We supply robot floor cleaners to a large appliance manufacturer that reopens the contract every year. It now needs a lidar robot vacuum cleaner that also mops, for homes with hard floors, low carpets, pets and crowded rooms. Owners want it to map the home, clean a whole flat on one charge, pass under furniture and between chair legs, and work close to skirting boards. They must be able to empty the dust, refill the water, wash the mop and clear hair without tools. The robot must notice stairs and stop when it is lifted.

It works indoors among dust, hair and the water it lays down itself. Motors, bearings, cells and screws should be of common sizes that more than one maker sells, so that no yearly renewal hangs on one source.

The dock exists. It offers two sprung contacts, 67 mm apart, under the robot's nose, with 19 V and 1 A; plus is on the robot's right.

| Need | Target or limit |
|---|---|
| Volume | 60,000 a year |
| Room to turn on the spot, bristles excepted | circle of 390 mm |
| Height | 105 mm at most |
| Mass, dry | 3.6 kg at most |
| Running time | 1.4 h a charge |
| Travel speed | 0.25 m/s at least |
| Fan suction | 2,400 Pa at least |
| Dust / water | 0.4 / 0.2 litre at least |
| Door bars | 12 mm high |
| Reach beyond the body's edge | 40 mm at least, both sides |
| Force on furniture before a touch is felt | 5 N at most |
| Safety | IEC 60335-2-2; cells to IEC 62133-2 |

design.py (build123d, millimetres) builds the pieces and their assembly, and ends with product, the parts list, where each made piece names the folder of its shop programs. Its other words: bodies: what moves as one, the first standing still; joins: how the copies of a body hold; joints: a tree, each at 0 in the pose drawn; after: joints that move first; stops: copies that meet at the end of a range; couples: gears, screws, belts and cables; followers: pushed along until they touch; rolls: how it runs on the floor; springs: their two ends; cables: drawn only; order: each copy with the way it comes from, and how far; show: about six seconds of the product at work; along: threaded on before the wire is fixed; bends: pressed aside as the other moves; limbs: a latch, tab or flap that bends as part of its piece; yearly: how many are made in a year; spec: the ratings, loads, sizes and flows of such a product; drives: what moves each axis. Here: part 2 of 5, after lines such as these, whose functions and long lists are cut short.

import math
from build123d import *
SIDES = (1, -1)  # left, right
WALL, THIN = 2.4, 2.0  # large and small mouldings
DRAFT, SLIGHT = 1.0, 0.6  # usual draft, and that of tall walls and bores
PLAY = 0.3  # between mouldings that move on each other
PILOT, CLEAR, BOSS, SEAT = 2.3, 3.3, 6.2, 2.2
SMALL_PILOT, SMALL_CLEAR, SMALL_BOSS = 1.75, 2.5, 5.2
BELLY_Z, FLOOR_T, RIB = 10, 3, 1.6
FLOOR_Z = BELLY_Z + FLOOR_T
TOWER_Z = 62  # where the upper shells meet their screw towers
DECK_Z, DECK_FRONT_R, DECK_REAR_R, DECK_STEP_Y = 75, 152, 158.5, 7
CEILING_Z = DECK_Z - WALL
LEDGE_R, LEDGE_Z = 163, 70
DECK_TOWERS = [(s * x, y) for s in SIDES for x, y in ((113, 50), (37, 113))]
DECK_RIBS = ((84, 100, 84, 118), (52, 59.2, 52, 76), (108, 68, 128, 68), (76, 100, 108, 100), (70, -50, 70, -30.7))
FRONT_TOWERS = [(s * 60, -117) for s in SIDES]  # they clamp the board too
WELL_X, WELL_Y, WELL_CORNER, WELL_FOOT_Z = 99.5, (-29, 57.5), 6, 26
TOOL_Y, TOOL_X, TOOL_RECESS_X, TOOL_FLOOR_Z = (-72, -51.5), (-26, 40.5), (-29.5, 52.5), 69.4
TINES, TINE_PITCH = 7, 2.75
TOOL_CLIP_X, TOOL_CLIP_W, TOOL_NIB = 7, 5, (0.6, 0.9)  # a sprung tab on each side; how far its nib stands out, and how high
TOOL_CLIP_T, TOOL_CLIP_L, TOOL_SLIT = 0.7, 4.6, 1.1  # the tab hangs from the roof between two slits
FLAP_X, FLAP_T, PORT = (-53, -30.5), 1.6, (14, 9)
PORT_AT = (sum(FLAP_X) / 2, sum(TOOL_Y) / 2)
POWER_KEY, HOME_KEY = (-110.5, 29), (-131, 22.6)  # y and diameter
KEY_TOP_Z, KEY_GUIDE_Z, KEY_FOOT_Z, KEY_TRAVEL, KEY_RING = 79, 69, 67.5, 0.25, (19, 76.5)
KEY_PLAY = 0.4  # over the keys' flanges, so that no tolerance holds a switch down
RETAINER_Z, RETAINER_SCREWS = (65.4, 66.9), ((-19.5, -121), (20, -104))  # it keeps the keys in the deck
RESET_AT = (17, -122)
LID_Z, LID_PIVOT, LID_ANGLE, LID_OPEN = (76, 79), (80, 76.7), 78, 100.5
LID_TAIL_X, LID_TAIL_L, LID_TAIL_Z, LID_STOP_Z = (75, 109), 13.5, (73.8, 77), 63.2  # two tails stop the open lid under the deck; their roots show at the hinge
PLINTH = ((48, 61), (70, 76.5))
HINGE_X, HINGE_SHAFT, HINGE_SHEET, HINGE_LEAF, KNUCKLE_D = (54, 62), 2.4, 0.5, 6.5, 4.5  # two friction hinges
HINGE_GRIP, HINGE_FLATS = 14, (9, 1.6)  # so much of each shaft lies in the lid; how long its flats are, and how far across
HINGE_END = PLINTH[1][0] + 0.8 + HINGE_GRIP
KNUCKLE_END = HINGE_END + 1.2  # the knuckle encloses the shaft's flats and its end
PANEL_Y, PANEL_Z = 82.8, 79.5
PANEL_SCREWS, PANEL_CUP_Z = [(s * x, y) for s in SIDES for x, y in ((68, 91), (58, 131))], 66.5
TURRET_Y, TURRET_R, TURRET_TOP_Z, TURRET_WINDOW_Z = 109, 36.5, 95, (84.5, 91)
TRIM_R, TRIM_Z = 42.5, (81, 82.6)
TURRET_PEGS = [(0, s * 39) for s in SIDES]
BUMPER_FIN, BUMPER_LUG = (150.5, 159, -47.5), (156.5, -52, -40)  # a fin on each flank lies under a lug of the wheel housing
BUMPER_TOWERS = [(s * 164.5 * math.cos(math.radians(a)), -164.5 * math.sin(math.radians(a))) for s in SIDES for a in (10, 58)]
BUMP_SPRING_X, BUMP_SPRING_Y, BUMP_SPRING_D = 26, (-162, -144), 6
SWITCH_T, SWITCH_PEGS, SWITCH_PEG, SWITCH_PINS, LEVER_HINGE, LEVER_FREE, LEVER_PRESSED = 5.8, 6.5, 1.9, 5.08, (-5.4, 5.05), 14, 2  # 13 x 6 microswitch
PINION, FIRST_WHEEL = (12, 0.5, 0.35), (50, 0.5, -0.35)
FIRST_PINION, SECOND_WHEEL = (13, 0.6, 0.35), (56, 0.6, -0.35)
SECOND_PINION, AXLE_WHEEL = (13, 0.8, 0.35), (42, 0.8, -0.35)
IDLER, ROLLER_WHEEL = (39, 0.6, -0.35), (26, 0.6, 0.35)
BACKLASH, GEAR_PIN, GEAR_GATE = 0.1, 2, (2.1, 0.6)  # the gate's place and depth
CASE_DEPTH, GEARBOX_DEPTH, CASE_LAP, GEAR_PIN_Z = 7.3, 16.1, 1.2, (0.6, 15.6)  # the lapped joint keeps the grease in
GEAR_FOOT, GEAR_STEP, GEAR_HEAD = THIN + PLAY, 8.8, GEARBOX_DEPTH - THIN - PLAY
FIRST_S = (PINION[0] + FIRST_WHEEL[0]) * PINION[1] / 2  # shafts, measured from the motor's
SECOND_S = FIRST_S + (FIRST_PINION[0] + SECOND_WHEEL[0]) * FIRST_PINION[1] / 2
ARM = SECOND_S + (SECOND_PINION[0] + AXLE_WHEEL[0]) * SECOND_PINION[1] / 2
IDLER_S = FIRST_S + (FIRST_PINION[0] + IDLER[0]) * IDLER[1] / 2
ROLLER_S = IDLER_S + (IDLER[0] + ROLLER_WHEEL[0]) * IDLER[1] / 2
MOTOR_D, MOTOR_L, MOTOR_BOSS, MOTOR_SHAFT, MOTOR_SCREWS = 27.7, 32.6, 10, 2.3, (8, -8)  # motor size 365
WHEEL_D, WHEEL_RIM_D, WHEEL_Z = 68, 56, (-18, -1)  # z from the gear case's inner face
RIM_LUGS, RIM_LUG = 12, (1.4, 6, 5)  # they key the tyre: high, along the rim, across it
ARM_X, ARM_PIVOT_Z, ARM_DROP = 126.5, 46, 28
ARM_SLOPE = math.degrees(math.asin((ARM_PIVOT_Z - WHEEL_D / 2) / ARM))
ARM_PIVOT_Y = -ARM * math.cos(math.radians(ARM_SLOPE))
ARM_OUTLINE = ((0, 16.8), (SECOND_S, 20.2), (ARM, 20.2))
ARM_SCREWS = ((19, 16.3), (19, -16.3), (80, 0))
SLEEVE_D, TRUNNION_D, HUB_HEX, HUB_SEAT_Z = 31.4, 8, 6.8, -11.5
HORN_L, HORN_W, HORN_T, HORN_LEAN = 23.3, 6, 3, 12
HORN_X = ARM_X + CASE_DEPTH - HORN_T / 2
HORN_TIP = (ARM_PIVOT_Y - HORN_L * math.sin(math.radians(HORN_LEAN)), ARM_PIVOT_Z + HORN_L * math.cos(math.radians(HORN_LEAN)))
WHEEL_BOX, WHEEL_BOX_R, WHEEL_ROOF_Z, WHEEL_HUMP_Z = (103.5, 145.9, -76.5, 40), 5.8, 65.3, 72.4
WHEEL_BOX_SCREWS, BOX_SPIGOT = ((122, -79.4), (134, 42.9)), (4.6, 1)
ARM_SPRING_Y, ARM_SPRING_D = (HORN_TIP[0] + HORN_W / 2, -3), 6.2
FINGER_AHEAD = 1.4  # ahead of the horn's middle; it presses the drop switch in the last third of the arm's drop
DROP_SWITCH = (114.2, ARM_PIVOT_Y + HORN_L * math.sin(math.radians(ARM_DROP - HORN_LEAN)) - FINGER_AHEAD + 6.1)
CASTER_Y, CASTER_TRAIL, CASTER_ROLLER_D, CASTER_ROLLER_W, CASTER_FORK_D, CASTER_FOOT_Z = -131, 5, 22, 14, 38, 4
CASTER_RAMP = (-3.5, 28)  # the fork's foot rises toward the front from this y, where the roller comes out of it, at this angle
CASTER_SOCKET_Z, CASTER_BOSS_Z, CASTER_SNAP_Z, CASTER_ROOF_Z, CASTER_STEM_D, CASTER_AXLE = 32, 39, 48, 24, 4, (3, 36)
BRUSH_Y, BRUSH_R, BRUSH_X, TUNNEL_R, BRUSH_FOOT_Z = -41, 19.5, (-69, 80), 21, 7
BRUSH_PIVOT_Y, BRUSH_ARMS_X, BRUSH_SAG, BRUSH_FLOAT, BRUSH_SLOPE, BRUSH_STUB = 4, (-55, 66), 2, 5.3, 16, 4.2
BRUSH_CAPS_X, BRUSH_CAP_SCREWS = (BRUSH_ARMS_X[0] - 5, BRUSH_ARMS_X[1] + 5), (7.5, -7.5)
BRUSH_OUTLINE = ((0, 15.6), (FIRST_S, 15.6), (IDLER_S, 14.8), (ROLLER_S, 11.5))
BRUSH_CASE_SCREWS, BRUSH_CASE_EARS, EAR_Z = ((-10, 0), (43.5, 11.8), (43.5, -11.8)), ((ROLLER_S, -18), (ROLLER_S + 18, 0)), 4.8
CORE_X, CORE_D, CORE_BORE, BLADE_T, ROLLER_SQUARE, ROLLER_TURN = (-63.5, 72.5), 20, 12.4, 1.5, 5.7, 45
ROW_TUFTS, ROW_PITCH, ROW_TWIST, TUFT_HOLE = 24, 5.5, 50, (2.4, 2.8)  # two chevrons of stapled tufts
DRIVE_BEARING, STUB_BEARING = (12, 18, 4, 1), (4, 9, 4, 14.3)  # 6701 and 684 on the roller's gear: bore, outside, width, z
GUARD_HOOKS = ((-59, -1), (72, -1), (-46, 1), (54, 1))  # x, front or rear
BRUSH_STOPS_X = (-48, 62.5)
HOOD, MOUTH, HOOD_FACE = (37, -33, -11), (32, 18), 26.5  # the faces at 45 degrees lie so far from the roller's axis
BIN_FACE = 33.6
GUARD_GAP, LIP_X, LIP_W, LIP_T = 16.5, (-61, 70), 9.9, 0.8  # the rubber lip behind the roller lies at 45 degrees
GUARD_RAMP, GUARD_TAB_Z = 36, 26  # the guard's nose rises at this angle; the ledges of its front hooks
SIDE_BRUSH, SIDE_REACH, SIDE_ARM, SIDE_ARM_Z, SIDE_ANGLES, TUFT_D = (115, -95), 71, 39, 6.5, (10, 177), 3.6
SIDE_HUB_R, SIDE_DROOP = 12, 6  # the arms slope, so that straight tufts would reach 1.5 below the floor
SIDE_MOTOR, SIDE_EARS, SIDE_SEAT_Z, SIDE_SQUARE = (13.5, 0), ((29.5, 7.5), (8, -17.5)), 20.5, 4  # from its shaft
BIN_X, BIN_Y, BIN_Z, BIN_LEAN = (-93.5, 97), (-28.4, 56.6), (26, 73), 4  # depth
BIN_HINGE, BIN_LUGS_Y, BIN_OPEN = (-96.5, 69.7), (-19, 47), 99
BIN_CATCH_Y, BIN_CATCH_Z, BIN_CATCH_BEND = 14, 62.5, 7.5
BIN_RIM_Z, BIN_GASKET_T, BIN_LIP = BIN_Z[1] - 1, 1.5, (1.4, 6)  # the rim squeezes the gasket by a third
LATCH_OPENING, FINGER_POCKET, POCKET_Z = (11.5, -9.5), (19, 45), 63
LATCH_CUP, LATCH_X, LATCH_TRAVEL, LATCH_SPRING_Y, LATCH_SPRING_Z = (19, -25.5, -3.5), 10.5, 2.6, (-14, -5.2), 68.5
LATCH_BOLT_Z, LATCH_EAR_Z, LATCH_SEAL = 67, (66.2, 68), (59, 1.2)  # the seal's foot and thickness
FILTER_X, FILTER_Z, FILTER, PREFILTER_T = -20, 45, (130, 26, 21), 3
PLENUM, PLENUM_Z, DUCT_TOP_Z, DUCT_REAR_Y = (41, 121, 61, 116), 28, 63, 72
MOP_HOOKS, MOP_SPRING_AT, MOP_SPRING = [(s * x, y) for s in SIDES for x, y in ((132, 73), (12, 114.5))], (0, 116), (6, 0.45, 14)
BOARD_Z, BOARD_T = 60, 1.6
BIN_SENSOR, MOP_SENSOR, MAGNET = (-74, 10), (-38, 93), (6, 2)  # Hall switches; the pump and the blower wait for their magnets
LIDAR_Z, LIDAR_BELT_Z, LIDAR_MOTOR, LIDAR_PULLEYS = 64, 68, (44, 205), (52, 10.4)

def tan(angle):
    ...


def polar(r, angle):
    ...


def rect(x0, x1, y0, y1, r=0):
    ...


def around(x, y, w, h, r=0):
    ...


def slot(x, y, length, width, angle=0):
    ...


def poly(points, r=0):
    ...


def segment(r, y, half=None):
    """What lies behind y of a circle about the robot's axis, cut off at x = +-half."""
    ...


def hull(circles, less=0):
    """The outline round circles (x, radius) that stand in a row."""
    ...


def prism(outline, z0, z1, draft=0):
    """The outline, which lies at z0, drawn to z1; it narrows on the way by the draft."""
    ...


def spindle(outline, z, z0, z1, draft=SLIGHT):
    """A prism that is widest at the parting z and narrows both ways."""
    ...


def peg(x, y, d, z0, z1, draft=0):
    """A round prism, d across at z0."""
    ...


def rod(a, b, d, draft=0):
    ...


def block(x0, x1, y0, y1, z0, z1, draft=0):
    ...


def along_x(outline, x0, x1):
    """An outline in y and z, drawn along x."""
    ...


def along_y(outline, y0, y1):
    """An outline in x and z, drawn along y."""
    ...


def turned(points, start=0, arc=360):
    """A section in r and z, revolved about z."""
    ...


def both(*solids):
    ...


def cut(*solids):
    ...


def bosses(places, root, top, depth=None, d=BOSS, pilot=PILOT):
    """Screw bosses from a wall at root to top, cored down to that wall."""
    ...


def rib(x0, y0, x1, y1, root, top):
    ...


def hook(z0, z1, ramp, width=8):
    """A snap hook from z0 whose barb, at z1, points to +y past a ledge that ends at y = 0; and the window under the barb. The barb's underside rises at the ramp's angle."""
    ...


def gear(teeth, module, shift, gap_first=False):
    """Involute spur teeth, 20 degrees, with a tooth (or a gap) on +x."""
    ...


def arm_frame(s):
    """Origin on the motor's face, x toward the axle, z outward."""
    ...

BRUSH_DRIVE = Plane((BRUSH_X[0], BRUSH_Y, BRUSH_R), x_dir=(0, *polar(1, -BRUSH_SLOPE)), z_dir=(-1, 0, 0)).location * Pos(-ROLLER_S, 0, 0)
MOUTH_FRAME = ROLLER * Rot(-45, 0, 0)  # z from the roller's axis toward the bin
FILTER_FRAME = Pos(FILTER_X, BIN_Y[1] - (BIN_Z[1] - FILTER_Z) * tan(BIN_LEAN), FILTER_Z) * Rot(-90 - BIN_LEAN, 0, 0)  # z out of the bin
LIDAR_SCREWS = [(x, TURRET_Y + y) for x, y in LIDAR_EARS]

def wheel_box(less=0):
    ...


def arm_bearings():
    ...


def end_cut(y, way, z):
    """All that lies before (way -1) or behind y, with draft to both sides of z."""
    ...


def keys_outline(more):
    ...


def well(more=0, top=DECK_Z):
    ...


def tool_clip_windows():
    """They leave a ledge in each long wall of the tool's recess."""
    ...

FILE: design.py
def make_deck():
    with BuildPart() as deck:
        add(turned([(0, DECK_Z), (DECK_FRONT_R - 0.1, DECK_Z), (DECK_FRONT_R, LEDGE_Z), (LEDGE_R, LEDGE_Z), (LEDGE_R, LEDGE_Z - THIN),
                    (DECK_FRONT_R - THIN, LEDGE_Z - THIN), (DECK_FRONT_R - THIN - 0.1, CEILING_Z), (0, CEILING_Z)], 170, 200))
        notches = [slot(x, y - 1, 17, 8, 90) if y < -100 else slot(x, y, 19, 11.6, 90) for x, y in BUMPER_TOWERS]  # the bumper's bosses float in them
        cut(end_cut(DECK_STEP_Y, 1, LEDGE_Z), *[prism(notch, LEDGE_Z - THIN, LEDGE_Z) for notch in notches])
        add([prism(segment(DECK_REAR_R, DECK_STEP_Y), CEILING_Z, DECK_Z), block(-DECK_FRONT_R + 1, DECK_FRONT_R - 1, -1, DECK_STEP_Y + 1, CEILING_Z, DECK_Z)])
        # bin well, open below for the brush, the duct and the latch's bolt
        add(well(THIN, CEILING_Z))
        cut(well(), block(-WELL_X - 5, WELL_X + 5, WELL_Y[0] - 10, WELL_Y[0] + WELL_CORNER + 2, 57, 20, -DRAFT))
        cut(prism(around(FILTER_X, WELL_Y[1], FILTER[0] + 15, 10), DUCT_TOP_Z + 0.5, 20, -DRAFT), prism(around(0, WELL_Y[0], 2 * LATCH_X + 1, 10), LATCH_BOLT_Z + PLAY, 50, -DRAFT))
        # tool recess and service port
        add([prism(rect(TOOL_RECESS_X[0] - THIN, TOOL_RECESS_X[1] + THIN, TOOL_Y[0] - THIN, TOOL_Y[1] + THIN, 4), CEILING_Z, TOOL_FLOOR_Z - THIN, DRAFT),
             prism(rect(FLAP_X[0] - 1.5, FLAP_X[1] + 3, TOOL_Y[0] - 1.5, TOOL_Y[1] + 1.5, 3.5), CEILING_Z, DECK_Z - FLAP_T - THIN)])
        cut(prism(rect(*TOOL_RECESS_X, *TOOL_Y, 2), DECK_Z, TOOL_FLOOR_Z, DRAFT), prism(rect(*FLAP_X, *TOOL_Y, 2), DECK_Z, DECK_Z - FLAP_T), prism(around(*PORT_AT, *PORT, 1.5), DECK_Z, KEY_GUIDE_Z))
        cut(*tool_clip_windows())
        # keys and reset hole
        add([peg(0, y, d + 3.8, CEILING_Z, KEY_GUIDE_Z + KEY_PLAY, DRAFT) for y, d in (POWER_KEY, HOME_KEY)] + [peg(*RESET_AT, 4.6, CEILING_Z, BOARD_Z + 6.5, DRAFT)])
        cut(prism(keys_outline(0.2), DECK_Z, KEY_GUIDE_Z, -SLIGHT), prism(slot(RESET_AT[0] + 5, RESET_AT[1], 15, 5.6), DECK_Z, DECK_Z - 0.3), peg(*RESET_AT, 1.6, DECK_Z, BOARD_Z + 6.5, -SLIGHT))
        # lidar opening, and the seats of the pieces above and below
        cut(peg(0, TURRET_Y, 66, CEILING_Z, DECK_Z), *[peg(x, TURRET_Y + y, 2.7, CEILING_Z, DECK_Z) for x, y in TURRET_PEGS])
        add([peg(x, y, BOSS + 4.6, CEILING_Z, PANEL_CUP_Z - SEAT, DRAFT) for x, y in PANEL_SCREWS])
        cut(*[peg(x, y, BOSS + 0.4, PANEL_CUP_Z, DECK_Z, -DRAFT) for x, y in PANEL_SCREWS], *[peg(x, y, CLEAR, PANEL_CUP_Z, TOWER_Z) for x, y in PANEL_SCREWS])
        cut(*both(block(PLINTH[1][0] + 0.4, LID_TAIL_X[0], LID_PIVOT[0] - 2.8, LID_PIVOT[0] + 2.8, LID_PIVOT[1] - KNUCKLE_D / 2 - PLAY, DECK_Z)))
        add(both(*[rib(*line, CEILING_Z, CEILING_Z - 4) for line in DECK_RIBS]))
        # slots for the lid's tails, and the braced walls that stop them
        (x0, x1), (y, z) = LID_TAIL_X, LID_PIVOT
        stop_y = y + polar(LID_TAIL_L, LID_OPEN)[0] - polar(z - LID_TAIL_Z[0], LID_OPEN)[1] + 0.08
        add(both(block(x0, x1, stop_y - THIN, stop_y, CEILING_Z, LID_STOP_Z, SLIGHT), *[rib(x, WELL_Y[1] + 1.7, x, stop_y - THIN, CEILING_Z, LID_STOP_Z + 0.6) for x in (x0 + 1.5, (x0 + x1) / 2, x1 - 1.5)]))
        cut(*both(block(x0 - 0.5, x1 + 0.5, y - 3.8, y + LID_TAIL_L + 1, CEILING_Z, DECK_Z)))
        bosses(DECK_TOWERS, CEILING_Z, TOWER_Z)
        bosses(FRONT_TOWERS, CEILING_Z, BOARD_Z + BOARD_T)
        bosses(LIDAR_SCREWS, CEILING_Z, LIDAR_Z, 9)
        bosses(RETAINER_SCREWS, CEILING_Z, RETAINER_Z[1], None, SMALL_BOSS, SMALL_PILOT)
    return deck.part


def plinth_outline(more=0):
    (x0, y0), (x1, y1) = PLINTH
    half = [(x0 + more / 2, y0 - more), (x1 + more, y1 - more), (x1 + more, TURRET_Y)]
    with BuildSketch() as outline:
        add(poly(half + [(-x, y) for x, y in half[::-1]]))
        fillet(outline.vertices().group_by(Axis.Y)[0], 14 + more)
    return outline.sketch


def panel_outline(less=0):
    with BuildSketch() as outline:
        add(segment(DECK_REAR_R - less, PANEL_Y + less))
        add(plinth_outline(-less))
    return outline.sketch


def make_rear_panel():
    y, z = LID_PIVOT
    with BuildPart() as panel:
        add([prism(panel_outline(), DECK_Z, PANEL_Z, DRAFT), peg(0, TURRET_Y, 2 * TRIM_R + 2, PANEL_Z, TRIM_Z[0])])
        cut(prism(panel_outline(1.8), DECK_Z, PANEL_Z - 2.2), peg(0, TURRET_Y, 2 * TURRET_R + 0.6, DECK_Z, TRIM_Z[0], -SLIGHT))
        # it clamps each hinge's roll and leaf on the deck, and backs the shaft up to the lid's knuckle
        x0, x1, end = HINGE_X[0] - 0.1, HINGE_X[1] + 0.1, PLINTH[1][0]
        add(both(block(x0 - 1.5, x1 + 0.5, y - HINGE_LEAF - 1, y + 3.4, DECK_Z, PANEL_Z - 2.2), block(x1, end - 1, y - 3.2, y + 3.4, DECK_Z, PANEL_Z - 2.2)))
        for xa, xb, r in ((x0, x1, HINGE_SHAFT / 2 + HINGE_SHEET + 0.03), (x1, end + 0.5, HINGE_SHAFT / 2 + 0.1)):
            cut(*both(rod((xa, y, z), (xb, y, z), 2 * r), block(xa, xb, y - r, y + r, DECK_Z, z)))
        cut(*both(block(x0, x1, y - HINGE_LEAF - 0.1, y, DECK_Z, DECK_Z + HINGE_SHEET)))
        cut(*both(block(LID_TAIL_X[0] - 0.5, LID_TAIL_X[1] + 0.5, y, PANEL_Y + 3, DECK_Z, PANEL_Z - 2.2)))
        bosses(PANEL_SCREWS, PANEL_Z - 2.2, PANEL_CUP_Z)
    return panel.part


def hinge_shaft():
    """Two flats on its end key it in the lid."""
    length, across = HINGE_FLATS
    return rod((HINGE_X[0], 0, 0), (HINGE_END, 0, 0), HINGE_SHAFT) - [block(HINGE_END - length, HINGE_END + 1, -2, 2, s * across / 2, s * 2) for s in SIDES]

def make_lid():
    """Its origin lies on the hinge's axis."""
    y, z = LID_PIVOT
    under, over, low, high = (level - z for level in (*LID_Z, *LID_TAIL_Z))
    with BuildPart() as lid:
        with BuildSketch(Plane((0, -y, under))):
            Circle(DECK_REAR_R)
            add(rect(-200, 200, y + 1.2, 200), mode=Mode.SUBTRACT)
            add(plinth_outline(0.8), mode=Mode.SUBTRACT)
            add(keys_outline(0.9), mode=Mode.SUBTRACT)
        extrude(amount=over - under)
        cut(turned([(DECK_REAR_R - 14, under), (DECK_REAR_R + 1, under), (DECK_REAR_R + 1, -0.1)], 90).moved(Pos(0, -y)))
        tail = poly([(-3.4, under), (-0.5, low), (LID_TAIL_L, low), (LID_TAIL_L, 0), (LID_TAIL_L - 2, high - 0.2), (1.2, high), (-3.4, high)])
        add(both(rod((HINGE_END - HINGE_GRIP, 0, 0), (KNUCKLE_END, 0, 0), KNUCKLE_D), along_x(tail, *LID_TAIL_X)))
        cut(*both(hinge_shaft()))  # moulded round the hinges' shafts
    return lid.part


def make_hinge_shaft():
    with BuildPart() as shaft:
        add(hinge_shaft())
    return shaft.part


def make_hinge_leaf():
    """Spring strip, rolled tight round the shaft."""
    x0, x1, r = *HINGE_X, HINGE_SHAFT / 2
    with BuildPart() as leaf:
        add([rod((x0, 0, 0), (x1, 0, 0), HINGE_SHAFT + 2 * HINGE_SHEET), block(x0, x1, -HINGE_LEAF, 0, -r - HINGE_SHEET, -r)])
        cut(rod((x0, 0, 0), (x1, 0, 0), HINGE_SHAFT - 0.04))
    return leaf.part


def turret_windows(reach=TURRET_R + 1):
    """Four windows, on the axes; the guard stands turned by 45 degrees."""
    opening = along_x(slot(0, sum(TURRET_WINDOW_Z) / 2, 45, TURRET_WINDOW_Z[1] - TURRET_WINDOW_Z[0]), 23, reach)
    return [opening.rotate(Axis.Z, 90 * k) for k in range(4)]


def make_turret_guard():
    r, top, flange = TURRET_R, TURRET_TOP_Z, PANEL_Z - 2.2
    with BuildPart() as guard:
        with BuildSketch(Plane.XZ):
            add(poly([(0, top), (r - 2.3, top), (r - 0.3, top - 2), (r, flange), (r + 5, flange), (r + 5, DECK_Z), (r - THIN, DECK_Z), (r - THIN - 0.3, top - 2.9), (r - 3.2, top - THIN), (0, top - THIN)]))
        revolve(axis=Axis.Z)
        cut(*turret_windows())
        add([peg(x, y, 2.5, DECK_Z, CEILING_Z).rotate(Axis.Z, -45) for x, y in TURRET_PEGS])
    return guard.part


def make_trim_ring():
    with BuildPart() as ring:
        with BuildSketch(Plane.XZ):
            add(poly([(TURRET_R + 0.1, TRIM_Z[0]), (TRIM_R, TRIM_Z[0]), (TRIM_R, TRIM_Z[1] - 0.2), (TRIM_R - 0.6, TRIM_Z[1] + 0.3), (TURRET_R + 0.1, TRIM_Z[1] - 0.4)]))
        revolve(axis=Axis.Z)
    return ring.part


def key_stem():
    return peg(0, 0, 3, BOARD_Z + BOARD_T + 5, KEY_TOP_Z - 1, -DRAFT)


def make_power_key():
    d, home, foot = POWER_KEY[1], HOME_KEY[0] - POWER_KEY[0], KEY_FOOT_Z
    with BuildPart() as key:
        add([peg(0, 0, d, KEY_GUIDE_Z, KEY_TOP_Z, SLIGHT), peg(0, 0, d + 3, foot, KEY_GUIDE_Z)])
        cut(peg(0, home, HOME_KEY[1] + 0.5, foot, KEY_TOP_Z, -SLIGHT))
        cut(peg(0, 0, d - 3.2, foot, KEY_TOP_Z - 1.8, SLIGHT) - peg(0, home, HOME_KEY[1] + 3.5, foot, KEY_TOP_Z, -SLIGHT))
        add(key_stem())
    return key.part


def make_home_key():
    d, power, foot = HOME_KEY[1], POWER_KEY[0] - HOME_KEY[0], KEY_FOOT_Z
    with BuildPart() as key:
        add(peg(0, 0, d + 3, foot, KEY_GUIDE_Z) - peg(0, power, POWER_KEY[1] + 3.6, foot, KEY_GUIDE_Z))
        add([peg(0, 0, d, foot, KEY_RING[1], SLIGHT), peg(0, 0, KEY_RING[0], KEY_RING[1], KEY_TOP_Z, SLIGHT)])
        cut(peg(0, 0, d - 3.2, foot, KEY_RING[1] - 1.5, SLIGHT), peg(0, 0, KEY_RING[0] - 3, foot, KEY_TOP_Z - 1.8, SLIGHT))
        add(key_stem())
    return key.part


def make_key_ring():
    inner, outer = KEY_RING[0] / 2 + 0.03, HOME_KEY[1] / 2
    with BuildPart() as ring:
        with BuildSketch(Plane.XZ):
            add(poly([(inner, KEY_RING[1] + 0.4), (inner + 0.3, KEY_RING[1]), (outer, KEY_RING[1]), (outer, KEY_TOP_Z - 0.5), (outer - 0.8, KEY_TOP_Z + 0.2), (inner, KEY_TOP_Z)]))
        revolve(axis=Axis.Z)
    return ring.part


def make_key_retainer():
    (z0, z1), middle = RETAINER_Z, (POWER_KEY[0] + HOME_KEY[0]) / 2 + 1.5
    with BuildPart() as retainer:
        with BuildSketch(Plane.XY.offset(z0)):
            add(around(0, middle, 16, 52, 4))
            add([slot(x / 2, y, abs(x) + 7, 7) for x, y in RETAINER_SCREWS])
            with Locations(*[(0, y + 1.5) for y in (POWER_KEY[0], HOME_KEY[0])]):
                Circle(5.5, mode=Mode.SUBTRACT)
            with Locations(*RETAINER_SCREWS):
                Circle(SMALL_CLEAR / 2, mode=Mode.SUBTRACT)
        extrude(amount=z1 - z0)
    return retainer.part


def tool_slits(y):
    return [prism(around(TOOL_CLIP_X + s * (TOOL_CLIP_W / 2 + 0.5), y, TOOL_SLIT, 4), 0, TOOL_CLIP_L, DRAFT) for s in SIDES]


def make_cleaning_tool():
    half, height = (TOOL_Y[1] - TOOL_Y[0]) / 2 - 0.3, DECK_Z - TOOL_FLOOR_Z
    with BuildPart() as tool:
        add(spindle(rect(*TOOL_X, -half, half, 1.6), height / 2, 0, height, DRAFT))
        cut(prism(rect(TOOL_X[0] + 1.8, TOOL_X[1] - 2.4, 1.8 - half, half - 1.8, 1), 0, height - THIN, DRAFT), prism(slot(TOOL_X[1] - 5.5, 0, 9, 1.6, 90), height, height - 0.4))
        for k in range(TINES):
            y = (k - (TINES - 1) / 2) * TINE_PITCH
            add(rod((TOOL_X[1] - 1, y, height / 2), (TOOL_RECESS_X[1] - 0.8, y, height / 2), 1.7))
        (out, z), x0, x1 = TOOL_NIB, TOOL_CLIP_X - TOOL_CLIP_W / 2, TOOL_CLIP_X + TOOL_CLIP_W / 2
        for s in SIDES:
            cut(block(x0 - 0.5, x1 + 0.5, s * (half - 2), s * (half - TOOL_CLIP_T), 0, TOOL_CLIP_L, DRAFT), *tool_slits(s * half))
            add(along_x(poly([(s * (half - 0.3), 0), (s * (half - 0.05), 0), (s * (half + out), z), (s * (half - 0.05), z + out), (s * (half - 0.3), z + out)]), x0 + 0.1, x1 - 0.1))
    return tool.part


def make_port_flap():
    w, h = FLAP_X[1] - FLAP_X[0] - 0.4, TOOL_Y[1] - TOOL_Y[0] - 0.4
    with BuildPart() as flap:
        extrude(around(0, 0, w, h, 1.8), FLAP_T)
        cut(prism(around(w / 2, 0, 2.4, 6, 0.8), 0, FLAP_T))  # for a fingernail
        add(prism(around(0, 0, PORT[0] + 0.3, PORT[1] + 0.3, 1.65), 0, -THIN))
        cut(prism(around(0, 0, PORT[0] - 2.4, PORT[1] - 2.4, 0.6), 0, -THIN))
    return flap.part


# Gearboxes, with z from the motor's face to the cover
def gear_case(circles, screws, pins):
    with BuildPart() as case:
        add(prism(hull(circles), CASE_DEPTH, 0, DRAFT))
        cut(prism(hull(circles, THIN), CASE_DEPTH, THIN, DRAFT))
        add([peg(x, y, SMALL_BOSS + 0.4, CASE_DEPTH, 0, DRAFT) if x > 0 else peg(x, y, SMALL_BOSS, CASE_DEPTH, THIN, -DRAFT) for x, y in screws])
        tongue = prism(hull(circles, 1.05), CASE_DEPTH, CASE_DEPTH + CASE_LAP, 6) - prism(hull(circles, THIN), CASE_DEPTH, GEARBOX_DEPTH)
        add(tongue.cut(*[peg(x, y, 8, CASE_DEPTH, GEARBOX_DEPTH) for x, y in screws if x > 0]).solids())
        cut(*[peg(x, y, SMALL_PILOT + 0.1, CASE_DEPTH, 0, SLIGHT) for x, y in screws])
        cut(*[hole for x in pins for hole in (peg(x, 0, GEAR_PIN - 0.03, GEAR_PIN_Z[0], THIN), peg(x, 0, 1.2, 0, THIN), peg(x, 0, GEAR_PIN + 0.3, THIN, THIN - 0.3, 30))])  # a shoulder and a lead-in
        cut(peg(0, 0, MOTOR_BOSS + 0.1, 0, THIN), *[peg(0, y, 2.8, 0, THIN) for y in MOTOR_SCREWS])
    return case.part


def gear_cover(circles, screws, pins):
    seat = CASE_DEPTH + 2.6
    with BuildPart() as cover:
        add(prism(hull(circles), CASE_DEPTH, GEARBOX_DEPTH, DRAFT))
        chamfer(cover.faces().sort_by(Axis.Z)[-1].edges(), 0.8)
        cut(prism(hull(circles, THIN), CASE_DEPTH, GEARBOX_DEPTH - THIN, DRAFT), prism(hull(circles, 1), CASE_DEPTH, CASE_DEPTH + CASE_LAP + 0.2, 6))
        add([peg(x, y, 7.4, CASE_DEPTH, GEARBOX_DEPTH, SLIGHT) if x > 0 else peg(x, y, 7.2, CASE_DEPTH, GEARBOX_DEPTH - THIN, -SLIGHT) for x, y in screws])
        cut(*[peg(x, y, 4.7, seat, GEARBOX_DEPTH, -SLIGHT) for x, y in screws], *[peg(x, y, SMALL_CLEAR, CASE_DEPTH, seat) for x, y in screws])
        add([peg(x, 0, 5, GEARBOX_DEPTH, GEARBOX_DEPTH + 0.6, 20) for x in pins])
        cut(*[hole for x in pins for hole in (peg(x, 0, GEAR_PIN + 0.1, GEARBOX_DEPTH - THIN, GEAR_PIN_Z[1] + 0.2), peg(x, 0, GEAR_PIN + 0.6, GEARBOX_DEPTH - THIN, GEARBOX_DEPTH - THIN + 0.45, 30))])
    return cover.part


def make_left_arm_case():
    wall_z = WHEEL_BOX[0] + WALL + 0.2 - ARM_X
    with BuildPart() as case:
        add(gear_case(ARM_OUTLINE, ARM_SCREWS, (FIRST_S, SECOND_S)))
        # the sleeve round the motor is the arm's inner journal
        add([peg(0, 0, SLEEVE_D + 1.8, 0, wall_z, DRAFT), peg(0, 0, SLEEVE_D, wall_z, wall_z - 2.9, DRAFT), peg(ARM, 0, 20, 0, -4.2, DRAFT)])
        cut(peg(0, 0, MOTOR_D + 0.4, 0, wall_z - 3, -SLIGHT), peg(ARM, 0, 13, -3, -5, -DRAFT))
        cut(peg(ARM, 0, 15.94, -0.1, -3), peg(ARM, 0, 15.94, -0.1, THIN, -4))  # seat of a 688 bearing, with its lead-in
        horn = Rot(0, 0, 90 + ARM_SLOPE + HORN_LEAN)
        with BuildSketch(Plane.XY.offset(CASE_DEPTH)):
            with Locations(horn):
                add(rect(ARM_OUTLINE[0][1] - 1.4, HORN_L, -HORN_W / 2, HORN_W / 2))
                with Locations((HORN_L, 0)):
                    Circle(HORN_W / 2)
                    Circle(1, mode=Mode.SUBTRACT)
        extrude(amount=-HORN_T)
        add(block(ARM_OUTLINE[0][1] - 1.4, HORN_L, FINGER_AHEAD, HORN_W / 2, CASE_DEPTH - HORN_T, 0, SLIGHT).moved(horn))
    return case.part


def make_right_arm_case():
    with BuildPart() as case:
        add(make_left_arm_case())
        mirror(about=Plane.XZ, mode=Mode.REPLACE)
    return case.part


def make_arm_cover():
    collar = WHEEL_BOX[1] - WALL - 0.2 - ARM_X
    with BuildPart() as cover:
        add(gear_cover(ARM_OUTLINE, ARM_SCREWS, (FIRST_S, SECOND_S)))
        add([peg(0, 0, TRUNNION_D + 4, GEARBOX_DEPTH, collar), peg(0, 0, TRUNNION_D, collar, collar + 2.8)])
        cut(peg(0, 0, 4.4, GEARBOX_DEPTH - THIN, collar + 1.2, DRAFT), peg(ARM, 0, 6.2, GEARBOX_DEPTH - THIN, GEARBOX_DEPTH), peg(ARM, 0, 6.7, GEARBOX_DEPTH - THIN, GEARBOX_DEPTH - THIN + 0.45, 30))
    return cover.part


def web(z0, z1, hub, rim):
    """The ring cored out of a gear's face."""
    lean = abs(z1 - z0) * tan(2)
    return turned([(hub, z0), (rim, z0), (rim - lean, z1), (hub + lean, z1)])


def gate_pocket(z, way):
    """It keeps the gate's stub off the hub's thrust face."""
    return prism(rect(0, 4, -1.2, 1.2), z, z + way * GEAR_GATE[1])


def make_motor_pinion():
    with BuildPart() as pinion:
        add(prism(gear(*PINION), GEAR_FOOT, GEAR_STEP - 1))
        cut(peg(0, 0, MOTOR_SHAFT - 0.04, 0, GEAR_STEP))
    return pinion.part


def make_first_gear():
    with BuildPart() as wheel:
        add([prism(gear(*FIRST_WHEEL, True), GEAR_FOOT, GEAR_FOOT + 4), prism(gear(*FIRST_PINION), GEAR_FOOT + 4, GEAR_HEAD)])
        cut(web(GEAR_FOOT, GEAR_FOOT + 2, 3.2, 10), gate_pocket(GEAR_FOOT, 1), peg(0, 0, GEAR_PIN + 0.15, 0, GEARBOX_DEPTH))
    return wheel.part


def make_second_gear():
    with BuildPart() as wheel:
        add([prism(gear(*SECOND_PINION), GEAR_FOOT, GEAR_STEP), prism(gear(*SECOND_WHEEL, True), GEAR_STEP, GEAR_HEAD)])
        cut(web(GEAR_HEAD, GEAR_STEP + 2, 3.2, 14), gate_pocket(GEAR_HEAD, -1), peg(0, 0, GEAR_PIN + 0.15, 0, GEARBOX_DEPTH))
    return wheel.part


def hexagon(flats):
    return poly([polar(flats / math.sqrt(3), 60 * k) for k in range(6)])


def make_axle_gear():
    foot, head = GEAR_FOOT + 0.2, GEAR_STEP - 0.5
    with BuildPart() as wheel:
        add(prism(gear(*AXLE_WHEEL, True), foot, head))
        cut(web(head, foot + 2.2, 4.3, 13.5))
        add([peg(0, 0, 10.4, THIN, foot), peg(0, 0, 8.04, THIN, -4.4), prism(hexagon(HUB_HEX), -4.4, HUB_SEAT_Z, SLIGHT)])
        add([peg(0, 0, 8.6, head, GEAR_HEAD, DRAFT), peg(0, 0, 6, GEAR_HEAD, GEARBOX_DEPTH)])
        cut(peg(0, 0, PILOT, HUB_SEAT_Z, -2), peg(0, 0, 3.6, GEARBOX_DEPTH, -0.5, SLIGHT))
    return wheel.part


def wheel_rim():
    (z0, z1), (high, along, across) = WHEEL_Z, RIM_LUG
    middle, r = (z0 + z1) / 2, WHEEL_RIM_D / 2
    lug = spindle(rect(r - 1, r + high, -along / 2, along / 2), middle, middle - across / 2, middle + across / 2, 2)
    return [peg(0, 0, WHEEL_RIM_D, middle, z, SLIGHT) for z in WHEEL_Z] + [half.rotate(Axis.Z, k * 360 / RIM_LUGS) for k in range(RIM_LUGS) for half in lug]


def make_wheel_hub():
    z0, z1 = WHEEL_Z
    with BuildPart() as hub:
        add(wheel_rim())
        cut(web(z1, HUB_SEAT_Z + 2, 5.6, WHEEL_RIM_D / 2 - THIN), peg(0, 0, 11.4, z1, -4.6), peg(0, 0, WHEEL_RIM_D - 2 * THIN - 0.2, z0, HUB_SEAT_Z, DRAFT))
        add(peg(0, 0, 11, HUB_SEAT_Z, HUB_SEAT_Z - SEAT))
        add([block(5, WHEEL_RIM_D / 2 - 1.4, -0.7, 0.7, HUB_SEAT_Z, HUB_SEAT_Z - SEAT).rotate(Axis.Z, 60 * k) for k in range(6)])
        cut(prism(hexagon(HUB_HEX + 0.1), -4.4, HUB_SEAT_Z, SLIGHT), peg(0, 0, CLEAR, HUB_SEAT_Z, z0))
    return hub.part


def make_tyre():
    (z0, z1), grooves = WHEEL_Z, 20
    with BuildPart() as tyre:
        add(peg(0, 0, WHEEL_D, z0, z1))
        chamfer(tyre.edges().filter_by(GeomType.CIRCLE), 0.8)
        cut(*wheel_rim())  # it is moulded onto the hub
        for row, z in enumerate(WHEEL_Z):
            groove = block(WHEEL_D / 2 - 1.8, WHEEL_D, -1.7, 1.7, z, (z0 + z1) / 2)
            cut(*[groove.rotate(Axis.Z, (k + row / 2) * 360 / grooves) for k in range(grooves)])
    return tyre.part


def wheel_housing_skin():
    return prism(wheel_box(0.35), ARM_PIVOT_Z, WHEEL_ROOF_Z, SLIGHT)


def make_left_wheel_housing():
    x0, roof, foot = WHEEL_BOX[0], WHEEL_ROOF_Z - 1.8, ARM_PIVOT_Z
    hump = x0 + 2.6, ARM_X + 1.9
    with BuildPart() as housing:
        add([wheel_housing_skin(), prism(rect(*hump, -26, 26, 3), WHEEL_ROOF_Z, WHEEL_HUMP_Z, DRAFT)])
        add([prism(slot(x, y - math.copysign(1.5, y), 11, 8, 90), foot, foot + SEAT + 0.8) for x, y in WHEEL_BOX_SCREWS])
        add(prism(rect(WHEEL_BOX[1] - 1.5, *BUMPER_LUG), foot, foot + 2.6))
        cut(prism(wheel_box(0.35 + 1.75), foot, roof, SLIGHT), prism(rect(hump[0] + 1.8, hump[1] - 1.8, -24, 24, 1.2), roof, WHEEL_HUMP_Z - 1.7, DRAFT))
        cut(*arm_bearings(), *[hole for x, y in WHEEL_BOX_SCREWS for hole in (peg(x, y, CLEAR, foot, foot + 4), peg(x, y, BOX_SPIGOT[0] + 0.2, foot, foot + BOX_SPIGOT[1] + 0.2, 10))])
        # the rib carries the robot on the raised arm; the end of the horn's slot stops the dropped arm
        add(prism(around(ARM_X + CASE_DEPTH, 0, 7, RIB), WHEEL_D / 2 + ARM_OUTLINE[-1][1], roof, -DRAFT) - prism(hull(ARM_OUTLINE), 0, GEARBOX_DEPTH).moved(arm_frame(1)))
        lean = ARM_DROP - HORN_LEAN
        slot_end = ARM_PIVOT_Y + (WHEEL_ROOF_Z - foot) * tan(lean) + HORN_W / 2 / math.cos(math.radians(lean))
        cut(block(ARM_X - 0.8, HORN_X + 2.3, HORN_TIP[0] - 3.6, slot_end, roof, WHEEL_ROOF_Z))
        y = ARM_SPRING_Y[1]
        add(block(HORN_X - 1.5, HORN_X + 1.5, y, y + 9, WHEEL_ROOF_Z, WHEEL_HUMP_Z - 0.4, SLIGHT))
        cut(prism(around(HORN_X, y + 4, 5, 1.6), HORN_TIP[1] - 0.5, WHEEL_HUMP_Z, -DRAFT))  # takes the spring's hook
        add([peg(DROP_SWITCH[0] + s * SWITCH_PEGS / 2, DROP_SWITCH[1], SWITCH_PEG, WHEEL_ROOF_Z, WHEEL_ROOF_Z + 5) for s in SIDES])
    return housing.part


def make_right_wheel_housing():
    with BuildPart() as housing:
        add(make_left_wheel_housing())
        mirror(about=Plane.YZ, mode=Mode.REPLACE)
    return housing.part


def coil(d, wire, length):
    with BuildPart() as spring:
        with BuildSketch():
            Circle(d / 2)
            Circle(d / 2 - wire, mode=Mode.SUBTRACT)
        extrude(amount=length)
    return spring.part


ARM_SPRING = (ARM_SPRING_D, 0.75, round(ARM_SPRING_Y[1] - ARM_SPRING_Y[0], 1))  # outside, wire, fitted length; the hooks reach on into the horn's hole and the post's notch
BUMP_SPRING = (BUMP_SPRING_D, 0.4, BUMP_SPRING_Y[1] - BUMP_SPRING_Y[0])
LATCH_SPRING = (4, 0.4, round(LATCH_SPRING_Y[1] - LATCH_SPRING_Y[0], 1))


def make_arm_spring():
    return coil(*ARM_SPRING)


def make_bumper_spring():
    return coil(*BUMP_SPRING)


def make_mop_spring():
    return coil(*MOP_SPRING)


def make_latch_spring():
    return coil(*LATCH_SPRING)


# Caster
def caster_axle_hole(d, x0, x1):
    return rod((x0, CASTER_TRAIL, CASTER_ROLLER_D / 2), (x1, CASTER_TRAIL, CASTER_ROLLER_D / 2), d)


def caster_ramp():
    """What is cut off the fork's foot, so that it rides up a sill until the roller takes over."""
    y, angle = CASTER_RAMP
    return along_x(poly([(y, CASTER_FOOT_Z), (y - 50, CASTER_FOOT_Z + 50 * tan(angle)), (y - 50, CASTER_FOOT_Z)]), -50, 50)


def make_caster_fork():
    r, foot, roof = CASTER_FORK_D / 2, CASTER_FOOT_Z, CASTER_ROOF_Z
    with BuildPart() as fork:
        with BuildSketch(Plane.XZ):
            add(poly([(r, foot), (r - 0.3, roof), (r - 2.3, roof + THIN), (4.5, roof + THIN), (4.5, CASTER_SOCKET_Z - 0.8), (CASTER_STEM_D / 2 + 0.1, CASTER_SOCKET_Z - 0.8),
                      (CASTER_STEM_D / 2 + 0.1, roof), (r - 3.3, roof), (r - THIN - 0.3, roof - 1), (r - THIN, foot)]))
        revolve(axis=Axis.Z)
        cheeks = both(prism(rect(7.4, 9.4, -r, r), foot, roof, -SLIGHT / 2 - 0.25))
        add([cheek & peg(0, 0, 2 * r - THIN - 1, foot, roof) for cheek in cheeks])
        cut(caster_axle_hole(CASTER_AXLE[0] - 0.04, -r, r), caster_ramp())
    return fork.part


def make_caster_roller():
    r, half, bore = CASTER_ROLLER_D / 2, CASTER_ROLLER_W / 2, CASTER_AXLE[0] / 2 + 0.1
    with BuildPart() as roller:
        with BuildSketch(Plane.XZ):
            with BuildLine():
                ThreePointArc((r - 1.4, 0.5 - half), (r, 0), (r - 1.4, half - 0.5))
                side = [(r - 1.4, half - 0.5), (r - 2.9, half - 0.5), (r - 3.1, 1), (3.7, 1), (3.5, half), (bore + 0.08, half)]
                Polyline(*side, (bore, 0), *[(x, -z) for x, z in side[::-1]])
            make_face()
        revolve(axis=Axis.Z)
    return roller.part


STEM_Z, STEM_GROOVE = CASTER_ROOF_Z - 0.3, (3.2, 1.9)
STEM_GROOVE_Z = CASTER_SNAP_Z - STEM_GROOVE[1] - STEM_Z
STEM_L, STEM_HEAD, STEM_POINT = STEM_GROOVE_Z + 4, (6, 1.4), 0.5


def make_caster_stem():
    r, (head, high), (neck, wide) = CASTER_STEM_D / 2, STEM_HEAD, STEM_GROOVE
    with BuildPart() as stem:
        with BuildSketch(Plane.XZ):
            add(poly([(0, -high), (head / 2, -high), (head / 2, 0), (r, 0), (r, STEM_L - STEM_POINT), (r - STEM_POINT, STEM_L), (0, STEM_L)]))
            add(rect(neck / 2, r, STEM_GROOVE_Z, STEM_GROOVE_Z + wide), mode=Mode.SUBTRACT)
        revolve(axis=Axis.Z)
    return stem.part


# Main brush
def below_face(distance):
    """What lies on the roller's side of a face at 45 degrees."""
    return Solid.make_box(400, 300, 200).moved(MOUTH_FRAME * Pos(-200, -150, distance - 200))


def mouth(distance, z0, z1):
    """The air opening in a face at 45 degrees."""
    y, half = BRUSH_Y + distance / math.sqrt(2), MOUTH[1] / 2 / math.sqrt(2)
    return prism(rect(-MOUTH[0], MOUTH[0], y - half, y + half, 3), z0, z1)


def tunnel(r, x0, x1, draft):
    lean = (BRUSH_R - BRUSH_FOOT_Z) * tan(draft)
    with BuildSketch() as section:
        with BuildLine():
            ThreePointArc((BRUSH_Y - r, BRUSH_R), (BRUSH_Y, BRUSH_R + r), (BRUSH_Y + r, BRUSH_R))
            Polyline((BRUSH_Y + r, BRUSH_R), (BRUSH_Y + r - lean, BRUSH_FOOT_Z), (BRUSH_Y - r + lean, BRUSH_FOOT_Z), (BRUSH_Y - r, BRUSH_R))
        make_face()
    return along_x(section.sketch, x0, x1)


def guard_hook_place(x, way):
    return Pos(x, BRUSH_Y + way * (TUNNEL_R + THIN + 1.2)) * Rot(0, 0, 90 + 90 * way)


def under_nose(rise=0):
    """What lies under the ramp at the guard's nose, raised by so much."""
    y, z = BRUSH_Y - GUARD_GAP, BRUSH_FOOT_Z - THIN + rise
    return along_x(poly([(y + 5, z - 5 * tan(GUARD_RAMP)), (y - 30, z + 30 * tan(GUARD_RAMP)), (y - 30, -9), (y + 5, -9)]), -120, 120)


def guard_hooks():
    """All four let go at a pull on the two front tabs."""
    root = BRUSH_FOOT_Z + (TUNNEL_R + THIN - GUARD_GAP) * tan(GUARD_RAMP)
    return [[s.moved(guard_hook_place(x, way)) for s in (hook(root, GUARD_TAB_Z, 42) if way < 0 else hook(BRUSH_FOOT_Z, BRUSH_R, 42))] for x, way in GUARD_HOOKS]


def brush_case_ears():
    return [(BRUSH_DRIVE * Pos(x, y)).position for x, y in BRUSH_CASE_EARS]


def brush_ear_pilots():
    return [rod(p + (4, 0, 0), p - (EAR_Z, 0, 0), PILOT) for p in brush_case_ears()]


def make_brush_frame():
    (x0, x1), outer, foot = BRUSH_X, TUNNEL_R + THIN, BRUSH_FOOT_Z
    with BuildPart() as frame:
        ends = spindle(rect(x0 - 9, x1, -99, 0), BRUSH_R, foot, 50)
        add([tunnel(outer, x0, x1, SLIGHT) & end for end in ends])
        hood = rect(-HOOD[0], HOOD[0], *HOOD[1:], 4)
        add([prism(hood, BRUSH_R, foot, SLIGHT), prism(hood, BRUSH_R, 55, SLIGHT) & below_face(HOOD_FACE)])
        cut(tunnel(TUNNEL_R, x0, x1, -SLIGHT) & block(x0 + 2.4, x1 - 1.8, -99, 0, foot, 50, SLIGHT))
        cut(prism(rect(1.8 - HOOD[0], HOOD[0] - 1.8, HOOD[1] + 1.8, HOOD[2] - 1.8, 2.2), foot, 55, SLIGHT) & below_face(HOOD_FACE - THIN), mouth(HOOD_FACE, BRUSH_R, 55))
        # drive end: gearbox bosses and the way for the socket; idle end: a slot for the bearing cap
        add([rod(p, p - (EAR_Z, 0, 0), BOSS - 0.4, DRAFT) for p in brush_case_ears()])
        cut(*brush_ear_pilots(), rod((x0, BRUSH_Y, BRUSH_R), (x0 + 4, BRUSH_Y, BRUSH_R), 12.4), under_nose(WALL))
        cut(prism(around(x0, BRUSH_Y, 9, 12.4), BRUSH_R, foot, -DRAFT))
        cut(rod((x1 - 4, BRUSH_Y, BRUSH_R), (x1 + 1, BRUSH_Y, BRUSH_R), 13.2), prism(around(x1, BRUSH_Y, 9, 13.2), BRUSH_R, foot, -DRAFT))
        # arms with their stubs; the tails meet the chassis when the frame is right up
        tail = 17
        tail_z = BRUSH_R - (BRUSH_R - FLOOR_Z - tail * math.sin(math.radians(BRUSH_FLOAT))) / math.cos(math.radians(BRUSH_FLOAT))
        for x, way in zip(BRUSH_ARMS_X, (-1, 1)):
            add(spindle(rect(x - 1.6, x + 1.6, BRUSH_Y + TUNNEL_R + 0.8, BRUSH_PIVOT_Y + tail), BRUSH_R, tail_z, BRUSH_R + 3.5))
            add([rod((x, BRUSH_PIVOT_Y, BRUSH_R), (x + way * 3.2, BRUSH_PIVOT_Y, BRUSH_R), BRUSH_STUB + 1.2), rod((x, BRUSH_PIVOT_Y, BRUSH_R), (x + way * 8, BRUSH_PIVOT_Y, BRUSH_R), BRUSH_STUB)])
        stop_z = BRUSH_R - (BRUSH_R - FLOOR_Z - (BRUSH_PIVOT_Y - BRUSH_Y + outer + 4.5) * math.sin(math.radians(BRUSH_SAG))) / math.cos(math.radians(BRUSH_SAG))
        add([prism(around(x, BRUSH_Y - outer - 1.5, 2.4, 6), BRUSH_R, stop_z, SLIGHT) for x in BRUSH_STOPS_X])
        add([block(-5, 5, 0, 2.4, BRUSH_R - 2.5, BRUSH_R).moved(guard_hook_place(x, way)) for x, way in GUARD_HOOKS])
        add([block(-5, 5, 0, 2.8, BRUSH_R, GUARD_TAB_Z, SLIGHT).moved(guard_hook_place(x, way)) for x, way in GUARD_HOOKS if way < 0])
    return frame.part


def make_brush_guard():
    (x0, x1), outer, top = BRUSH_X, TUNNEL_R + THIN, BRUSH_FOOT_Z
    with BuildPart() as guard:
        with BuildSketch(Plane.XY.offset(top - THIN)):
            add(rect(x0, x1 + 1.5, BRUSH_Y - outer - 0.8, BRUSH_Y + outer, 3))
            add(rect(-HOOD[0], HOOD[0], BRUSH_Y, HOOD[2], 4))
            for x, way in GUARD_HOOKS:
                add(around(x, BRUSH_Y + way * outer, 13, 6.6 if way > 0 else 9, 1))
            add(rect(CORE_X[0] - 1, CORE_X[1] + 1, BRUSH_Y - GUARD_GAP, BRUSH_Y + GUARD_GAP, 3), mode=Mode.SUBTRACT)
        extrude(amount=BRUSH_R)
        cut(under_nose(), block(-99, 99, -99, 0, top, 40) - under_nose(WALL))
        edge = BRUSH_Y + GUARD_GAP
        cut(along_x(poly([(edge, top - THIN), (edge + THIN, top), (edge - 1, top), (edge - 1, top - THIN)]), LIP_X[0] - 0.3, LIP_X[1] + 0.3))
        add(prism(around(x1 - 0.5, BRUSH_Y, 2.4, 10), top, BRUSH_R - 6.5, DRAFT))  # holds the bearing cap up
        for arm, barb, window in guard_hooks():
            cut(window)
            add([arm - under_nose(), barb])
    return guard.part


def make_guard_lip():
    with BuildPart() as lip:
        extrude(rect(*LIP_X, -LIP_W, 0), LIP_T)
    return lip.part


def make_pivot_cap():
    with BuildPart() as cap:
        extrude(slot(0, 0, 2 * BRUSH_CAP_SCREWS[0] + BOSS, BOSS, 90), SEAT)
        add(rod((-1.5, 0, 0), (1.5, 0, 0), BRUSH_STUB + 3.8) & block(-2, 2, -9, 9, 0, 9))
        cut(rod((-4, 0, 0), (4, 0, 0), BRUSH_STUB + PLAY), *[peg(0, y, CLEAR, 0, SEAT) for y in BRUSH_CAP_SCREWS])
        cut(*both(block(1.5, 4, -4.5, 4.5, 0, 5, -DRAFT)))
    return cap.part


def make_brush_gear_case():
    with BuildPart() as case:
        add(gear_case(BRUSH_OUTLINE, BRUSH_CASE_SCREWS, (FIRST_S, IDLER_S)))
        for x, y in BRUSH_CASE_EARS:
            way = Vector(x - ROLLER_S, y).normalized()
            add(prism(slot(x - 2.3 * way.X, y - 2.3 * way.Y, 11.8, 7.2, 90 * abs(way.Y)), EAR_Z, CASE_DEPTH))
        _, d, wide, z = DRIVE_BEARING
        add(peg(ROLLER_S, 0, d + 3.6, THIN, z + wide, DRAFT))
        cut(peg(ROLLER_S, 0, d - 2.2, 0, z), peg(ROLLER_S, 0, d - 0.06, z, z + wide - 1.5), peg(ROLLER_S, 0, d - 0.06, z + wide - 1.5, z + wide, -4))
        cut(*[peg(x, y, CLEAR, EAR_Z, CASE_DEPTH) for x, y in BRUSH_CASE_EARS])
    return case.part


def make_brush_gear_cover():
    with BuildPart() as cover:
        add(gear_cover(BRUSH_OUTLINE, BRUSH_CASE_SCREWS, (FIRST_S, IDLER_S)))
        _, d, wide, z = STUB_BEARING
        add(peg(ROLLER_S, 0, d + 3.6, GEARBOX_DEPTH, z + wide + 1.8, DRAFT))
        cut(peg(ROLLER_S, 0, d - 0.06, z + 1.5, z + wide + 0.3), peg(ROLLER_S, 0, d - 0.06, z + 1.5, GEARBOX_DEPTH - THIN, -5), peg(ROLLER_S, 0, d - 2, z, z + wide + 0.6))
    return cover.part


def make_idler_gear():
    with BuildPart() as idler:
        add([prism(gear(*IDLER), GEAR_STEP, GEAR_HEAD), peg(0, 0, 4.8, GEAR_STEP, GEAR_FOOT, DRAFT)])
        cut(web(GEAR_HEAD, GEAR_STEP + 2, 3, 9), gate_pocket(GEAR_HEAD, -1), peg(0, 0, GEAR_PIN + 0.15, 0, GEARBOX_DEPTH))
    return idler.part


def make_roller_gear():
    with BuildPart() as wheel:
        (bore, _, wide, z), (stub, _, stub_wide, stub_z) = DRIVE_BEARING, STUB_BEARING
        add([prism(gear(*ROLLER_WHEEL, True), GEAR_HEAD, GEAR_STEP, SLIGHT), peg(0, 0, bore + 0.9, GEAR_STEP, z + wide, DRAFT), peg(0, 0, bore + 0.04, z + wide, z + 1.5), peg(0, 0, bore + 0.04, z + 1.5, -3, 4)])
        add([peg(0, 0, stub + 1.4, GEAR_HEAD, stub_z), peg(0, 0, stub + 0.04, stub_z, stub_z + 2.8), peg(0, 0, stub + 0.04, stub_z + 2.8, stub_z + stub_wide, 6)])
        cut(prism(around(0, 0, ROLLER_SQUARE + PLAY, ROLLER_SQUARE + PLAY), -3, GEAR_HEAD - THIN, SLIGHT))
    return wheel.part

def roller_bore(x, way):
    """From the end at x to a web in the middle."""
    return rod((x, 0, 0), (sum(CORE_X) / 2 + way, 0, 0), CORE_BORE, SLIGHT)


def row_tufts():
    """The places of one chevron's tufts: along the roller from its middle, and round it."""
    half = (ROW_TUFTS - 1) / 2
    return [((k - half) * ROW_PITCH, ROW_TWIST * (abs(k - half) / half - 0.5)) for k in range(ROW_TUFTS)]


def tuft_holes():
    """The mouth of each, and the way out of it."""
    ways = [(x, Vector(0, *polar(s, angle))) for s in SIDES for x, angle in row_tufts()]
    return [(Vector(sum(CORE_X) / 2 + x, 0, 0) + way * CORE_D / 2, way) for x, way in ways]


def make_roller_core(drilled=True):
    x0, x1 = CORE_X
    with BuildPart() as core:
        add(rod((x0, 0, 0), (x1, 0, 0), CORE_D))
        add([block(x0, x1, -2.6, 2.6, s * 8.5, s * (CORE_D / 2 + 2.4), SLIGHT) for s in SIDES])
        cut(*[block(x0 + 1.5, x1 - 1.5, -BLADE_T / 2 - 0.03, BLADE_T / 2 + 0.03, s * (CORE_D / 2 - 0.4), s * BRUSH_R) for s in SIDES])
        cut(roller_bore(x0, -1), roller_bore(x1, 1))
        if drilled:
            r, depth = TUFT_HOLE[0] / 2, TUFT_HOLE[1]
            hole = turned([(0, 1), (r, 1), (r, -depth), (0, -depth - r * tan(31))])
            cut(*[hole.moved(Plane(at, z_dir=way).location) for at, way in tuft_holes()])
    return core.part


def roller_plug(flange):
    """z points out of the roller."""
    with BuildPart() as plug:
        add([peg(0, 0, CORE_BORE - 0.06, 0, -9, SLIGHT), peg(0, 0, CORE_D + 1, 0, flange)])
        cut(peg(0, 0, CORE_BORE - 3.6, -9, 0, DRAFT))
    return plug.part


def make_drive_plug():
    with BuildPart() as plug:
        add(roller_plug(THIN))
        add(prism(around(0, 0, ROLLER_SQUARE, ROLLER_SQUARE), THIN, THIN + 7.5, 7))  # tapered, so that the roller tilts out by 9 degrees
        cut(peg(0, 0, 2.2, 0, THIN + 4, DRAFT))
    return plug.part


def make_idle_plug():
    with BuildPart() as plug:
        add(roller_plug(THIN))
        add([peg(0, 0, 5.4, THIN, 4), peg(0, 0, 4.04, 4, 8)])  # seat of a 684 bearing
        cut(peg(0, 0, 1.8, 0, 5))
    return plug.part


def make_bearing_cap():
    with BuildPart() as cap:
        with BuildSketch(Plane.XZ):
            add(poly([(4.47, 4), (4.7, 3.6), (9, 3.6), (9, 5.2), (6.5, 5.2), (6.45, 10), (0, 10), (0, 8.6), (3.6, 8.6), (3.6, 8), (4.47, 8)]))
        revolve(axis=Axis.Z)
    return cap.part


def make_roller_blade():
    with BuildPart() as blade:
        extrude(rect(CORE_X[0] + 1.6, CORE_X[1] - 1.6, CORE_D / 2 - 0.4, BRUSH_R).moved(Pos(0, 0, -BLADE_T / 2)), BLADE_T)
    return blade.part


def on_side_arm(r, angle=0):
    return Vector(*polar(r, angle), SIDE_ARM_Z - (r - SIDE_HUB_R) * tan(SIDE_DROOP))


def make_side_brush():
    """Soft hub with three sloping arms, moulded over its tufts."""
    top, foot = BELLY_Z - 0.5, 3.6
    with BuildPart() as hub:
        with BuildSketch(Plane.XZ):
            add(poly([(0, top), (SIDE_HUB_R - 0.5, top), (SIDE_HUB_R, SIDE_ARM_Z), (9.5, foot + 0.3), (6, foot), (0, foot)]))
        revolve(axis=Axis.Z)
        for k in range(3):
            add(rod(on_side_arm(8.5, 120 * k), on_side_arm(SIDE_ARM, 120 * k), 5.2))
            cut(rod(on_side_arm(SIDE_ARM - 9, 120 * k), on_side_arm(SIDE_ARM + 1, 120 * k), TUFT_D))
            cut(peg(*polar(SIDE_ARM - 3, 120 * k), 1.8, on_side_arm(SIDE_ARM - 3).Z + 2.2, top))  # left by the pin that holds the tuft in the mould
        cut(prism(around(0, 0, SIDE_SQUARE + 0.1, SIDE_SQUARE + 0.1), foot, top), peg(0, 0, 8, foot, foot + 2))
    return hub.part


# Bin
def bin_room(less=0):
    (x0, x1), (y0, y1), (z0, z1) = BIN_X, BIN_Y, BIN_Z
    rear = Solid.make_box(300, 200, 50).moved(FILTER_FRAME * Pos(-150, -100, -less))
    tub = prism(rect(x0 + less, x1 - less, y0 + less, y1 - less, 5.4 - less), z1, z0 + less, SLIGHT)
    return tub - below_face(BIN_FACE + less) - rear


def filter_window(reach=BIN_Y[1] + 1):
    return along_y(around(FILTER_X, FILTER_Z + 0.07, FILTER[0], FILTER[1] + 0.06, 2), BIN_Y[1] - 6, reach)


def bin_catch_window(reach=3):
    return block(BIN_X[1] - 1, BIN_X[1] + reach, BIN_CATCH_Y - 4.4, BIN_CATCH_Y + 4.4, BIN_CATCH_Z - 0.1, BIN_Z[1])


def bin_pin_holes(d):
    x, z = BIN_HINGE
    return [rod((x, y - 5, z), (x, y + 5, z), d) for y in BIN_LUGS_Y]


def make_bin():
    x, z = BIN_HINGE
    with BuildPart() as tub:
        add(bin_room())
        cut(bin_room(THIN), mouth(BIN_FACE, BIN_Z[0], 60), filter_window(), block(-WELL_X, WELL_X, *WELL_Y, BIN_RIM_Z, BIN_Z[1]))
        add(peg(*BIN_SENSOR, MAGNET[0] + 2.6, BIN_Z[0] + THIN, BIN_Z[0] + THIN + MAGNET[1]) - peg(*BIN_SENSOR, MAGNET[0] + 0.1, BIN_Z[0], BIN_Z[1]))
        add(block(BIN_X[1] - 1, BIN_X[1] + 1, BIN_CATCH_Y - 4, BIN_CATCH_Y + 4, BIN_RIM_Z, BIN_CATCH_Z, SLIGHT))  # the cover's catch snaps under it
        cut(prism(around(0, BIN_Y[0], 2 * LATCH_X + 0.8, 8), POCKET_Z - 0.5, BIN_Z[1] + 1, -DRAFT))
        for y, way in zip(BIN_LUGS_Y, (-1, 1)):
            add(along_y(rect(x - 2.3, BIN_X[0] + 1, z - 2.3, z + 2.3, 2.2), y + way * 0.15, y + way * 4))
            add(block(x + 0.5, BIN_X[0] + 1, y + way * 0.15, y + way * 4, z - 2.3, BIN_RIM_Z))
        cut(*bin_pin_holes(GEAR_PIN - 0.04))
    return tub.part


def bin_rim(less):
    (x0, x1), (y0, y1) = BIN_X, BIN_Y
    return rect(x0 + less, x1 - less, y0 + less, y1 - less, 5.4 - less)


def make_bin_gasket():
    """It lies on the rim, and ends at the latch's seal."""
    with BuildPart() as gasket:
        with BuildSketch():
            add(bin_rim(0.1))
            add(bin_rim(THIN + 0.3), mode=Mode.SUBTRACT)
            add(around(0, BIN_Y[0], 2 * LATCH_OPENING[0], 8), mode=Mode.SUBTRACT)
        extrude(amount=BIN_GASKET_T)
    return gasket.part


def make_latch_seal():
    """A U of foam between the latch's cup and the bin's wall."""
    foot, thick = LATCH_SEAL
    with BuildPart() as seal:
        with BuildSketch():
            add(rect(2 - LATCH_CUP[0], LATCH_CUP[0] - 2, foot, BIN_RIM_Z - 0.5, 1))
            add(rect(-LATCH_OPENING[0], LATCH_OPENING[0], POCKET_Z - 0.6, DECK_Z), mode=Mode.SUBTRACT)
        extrude(amount=thick)
    return seal.part
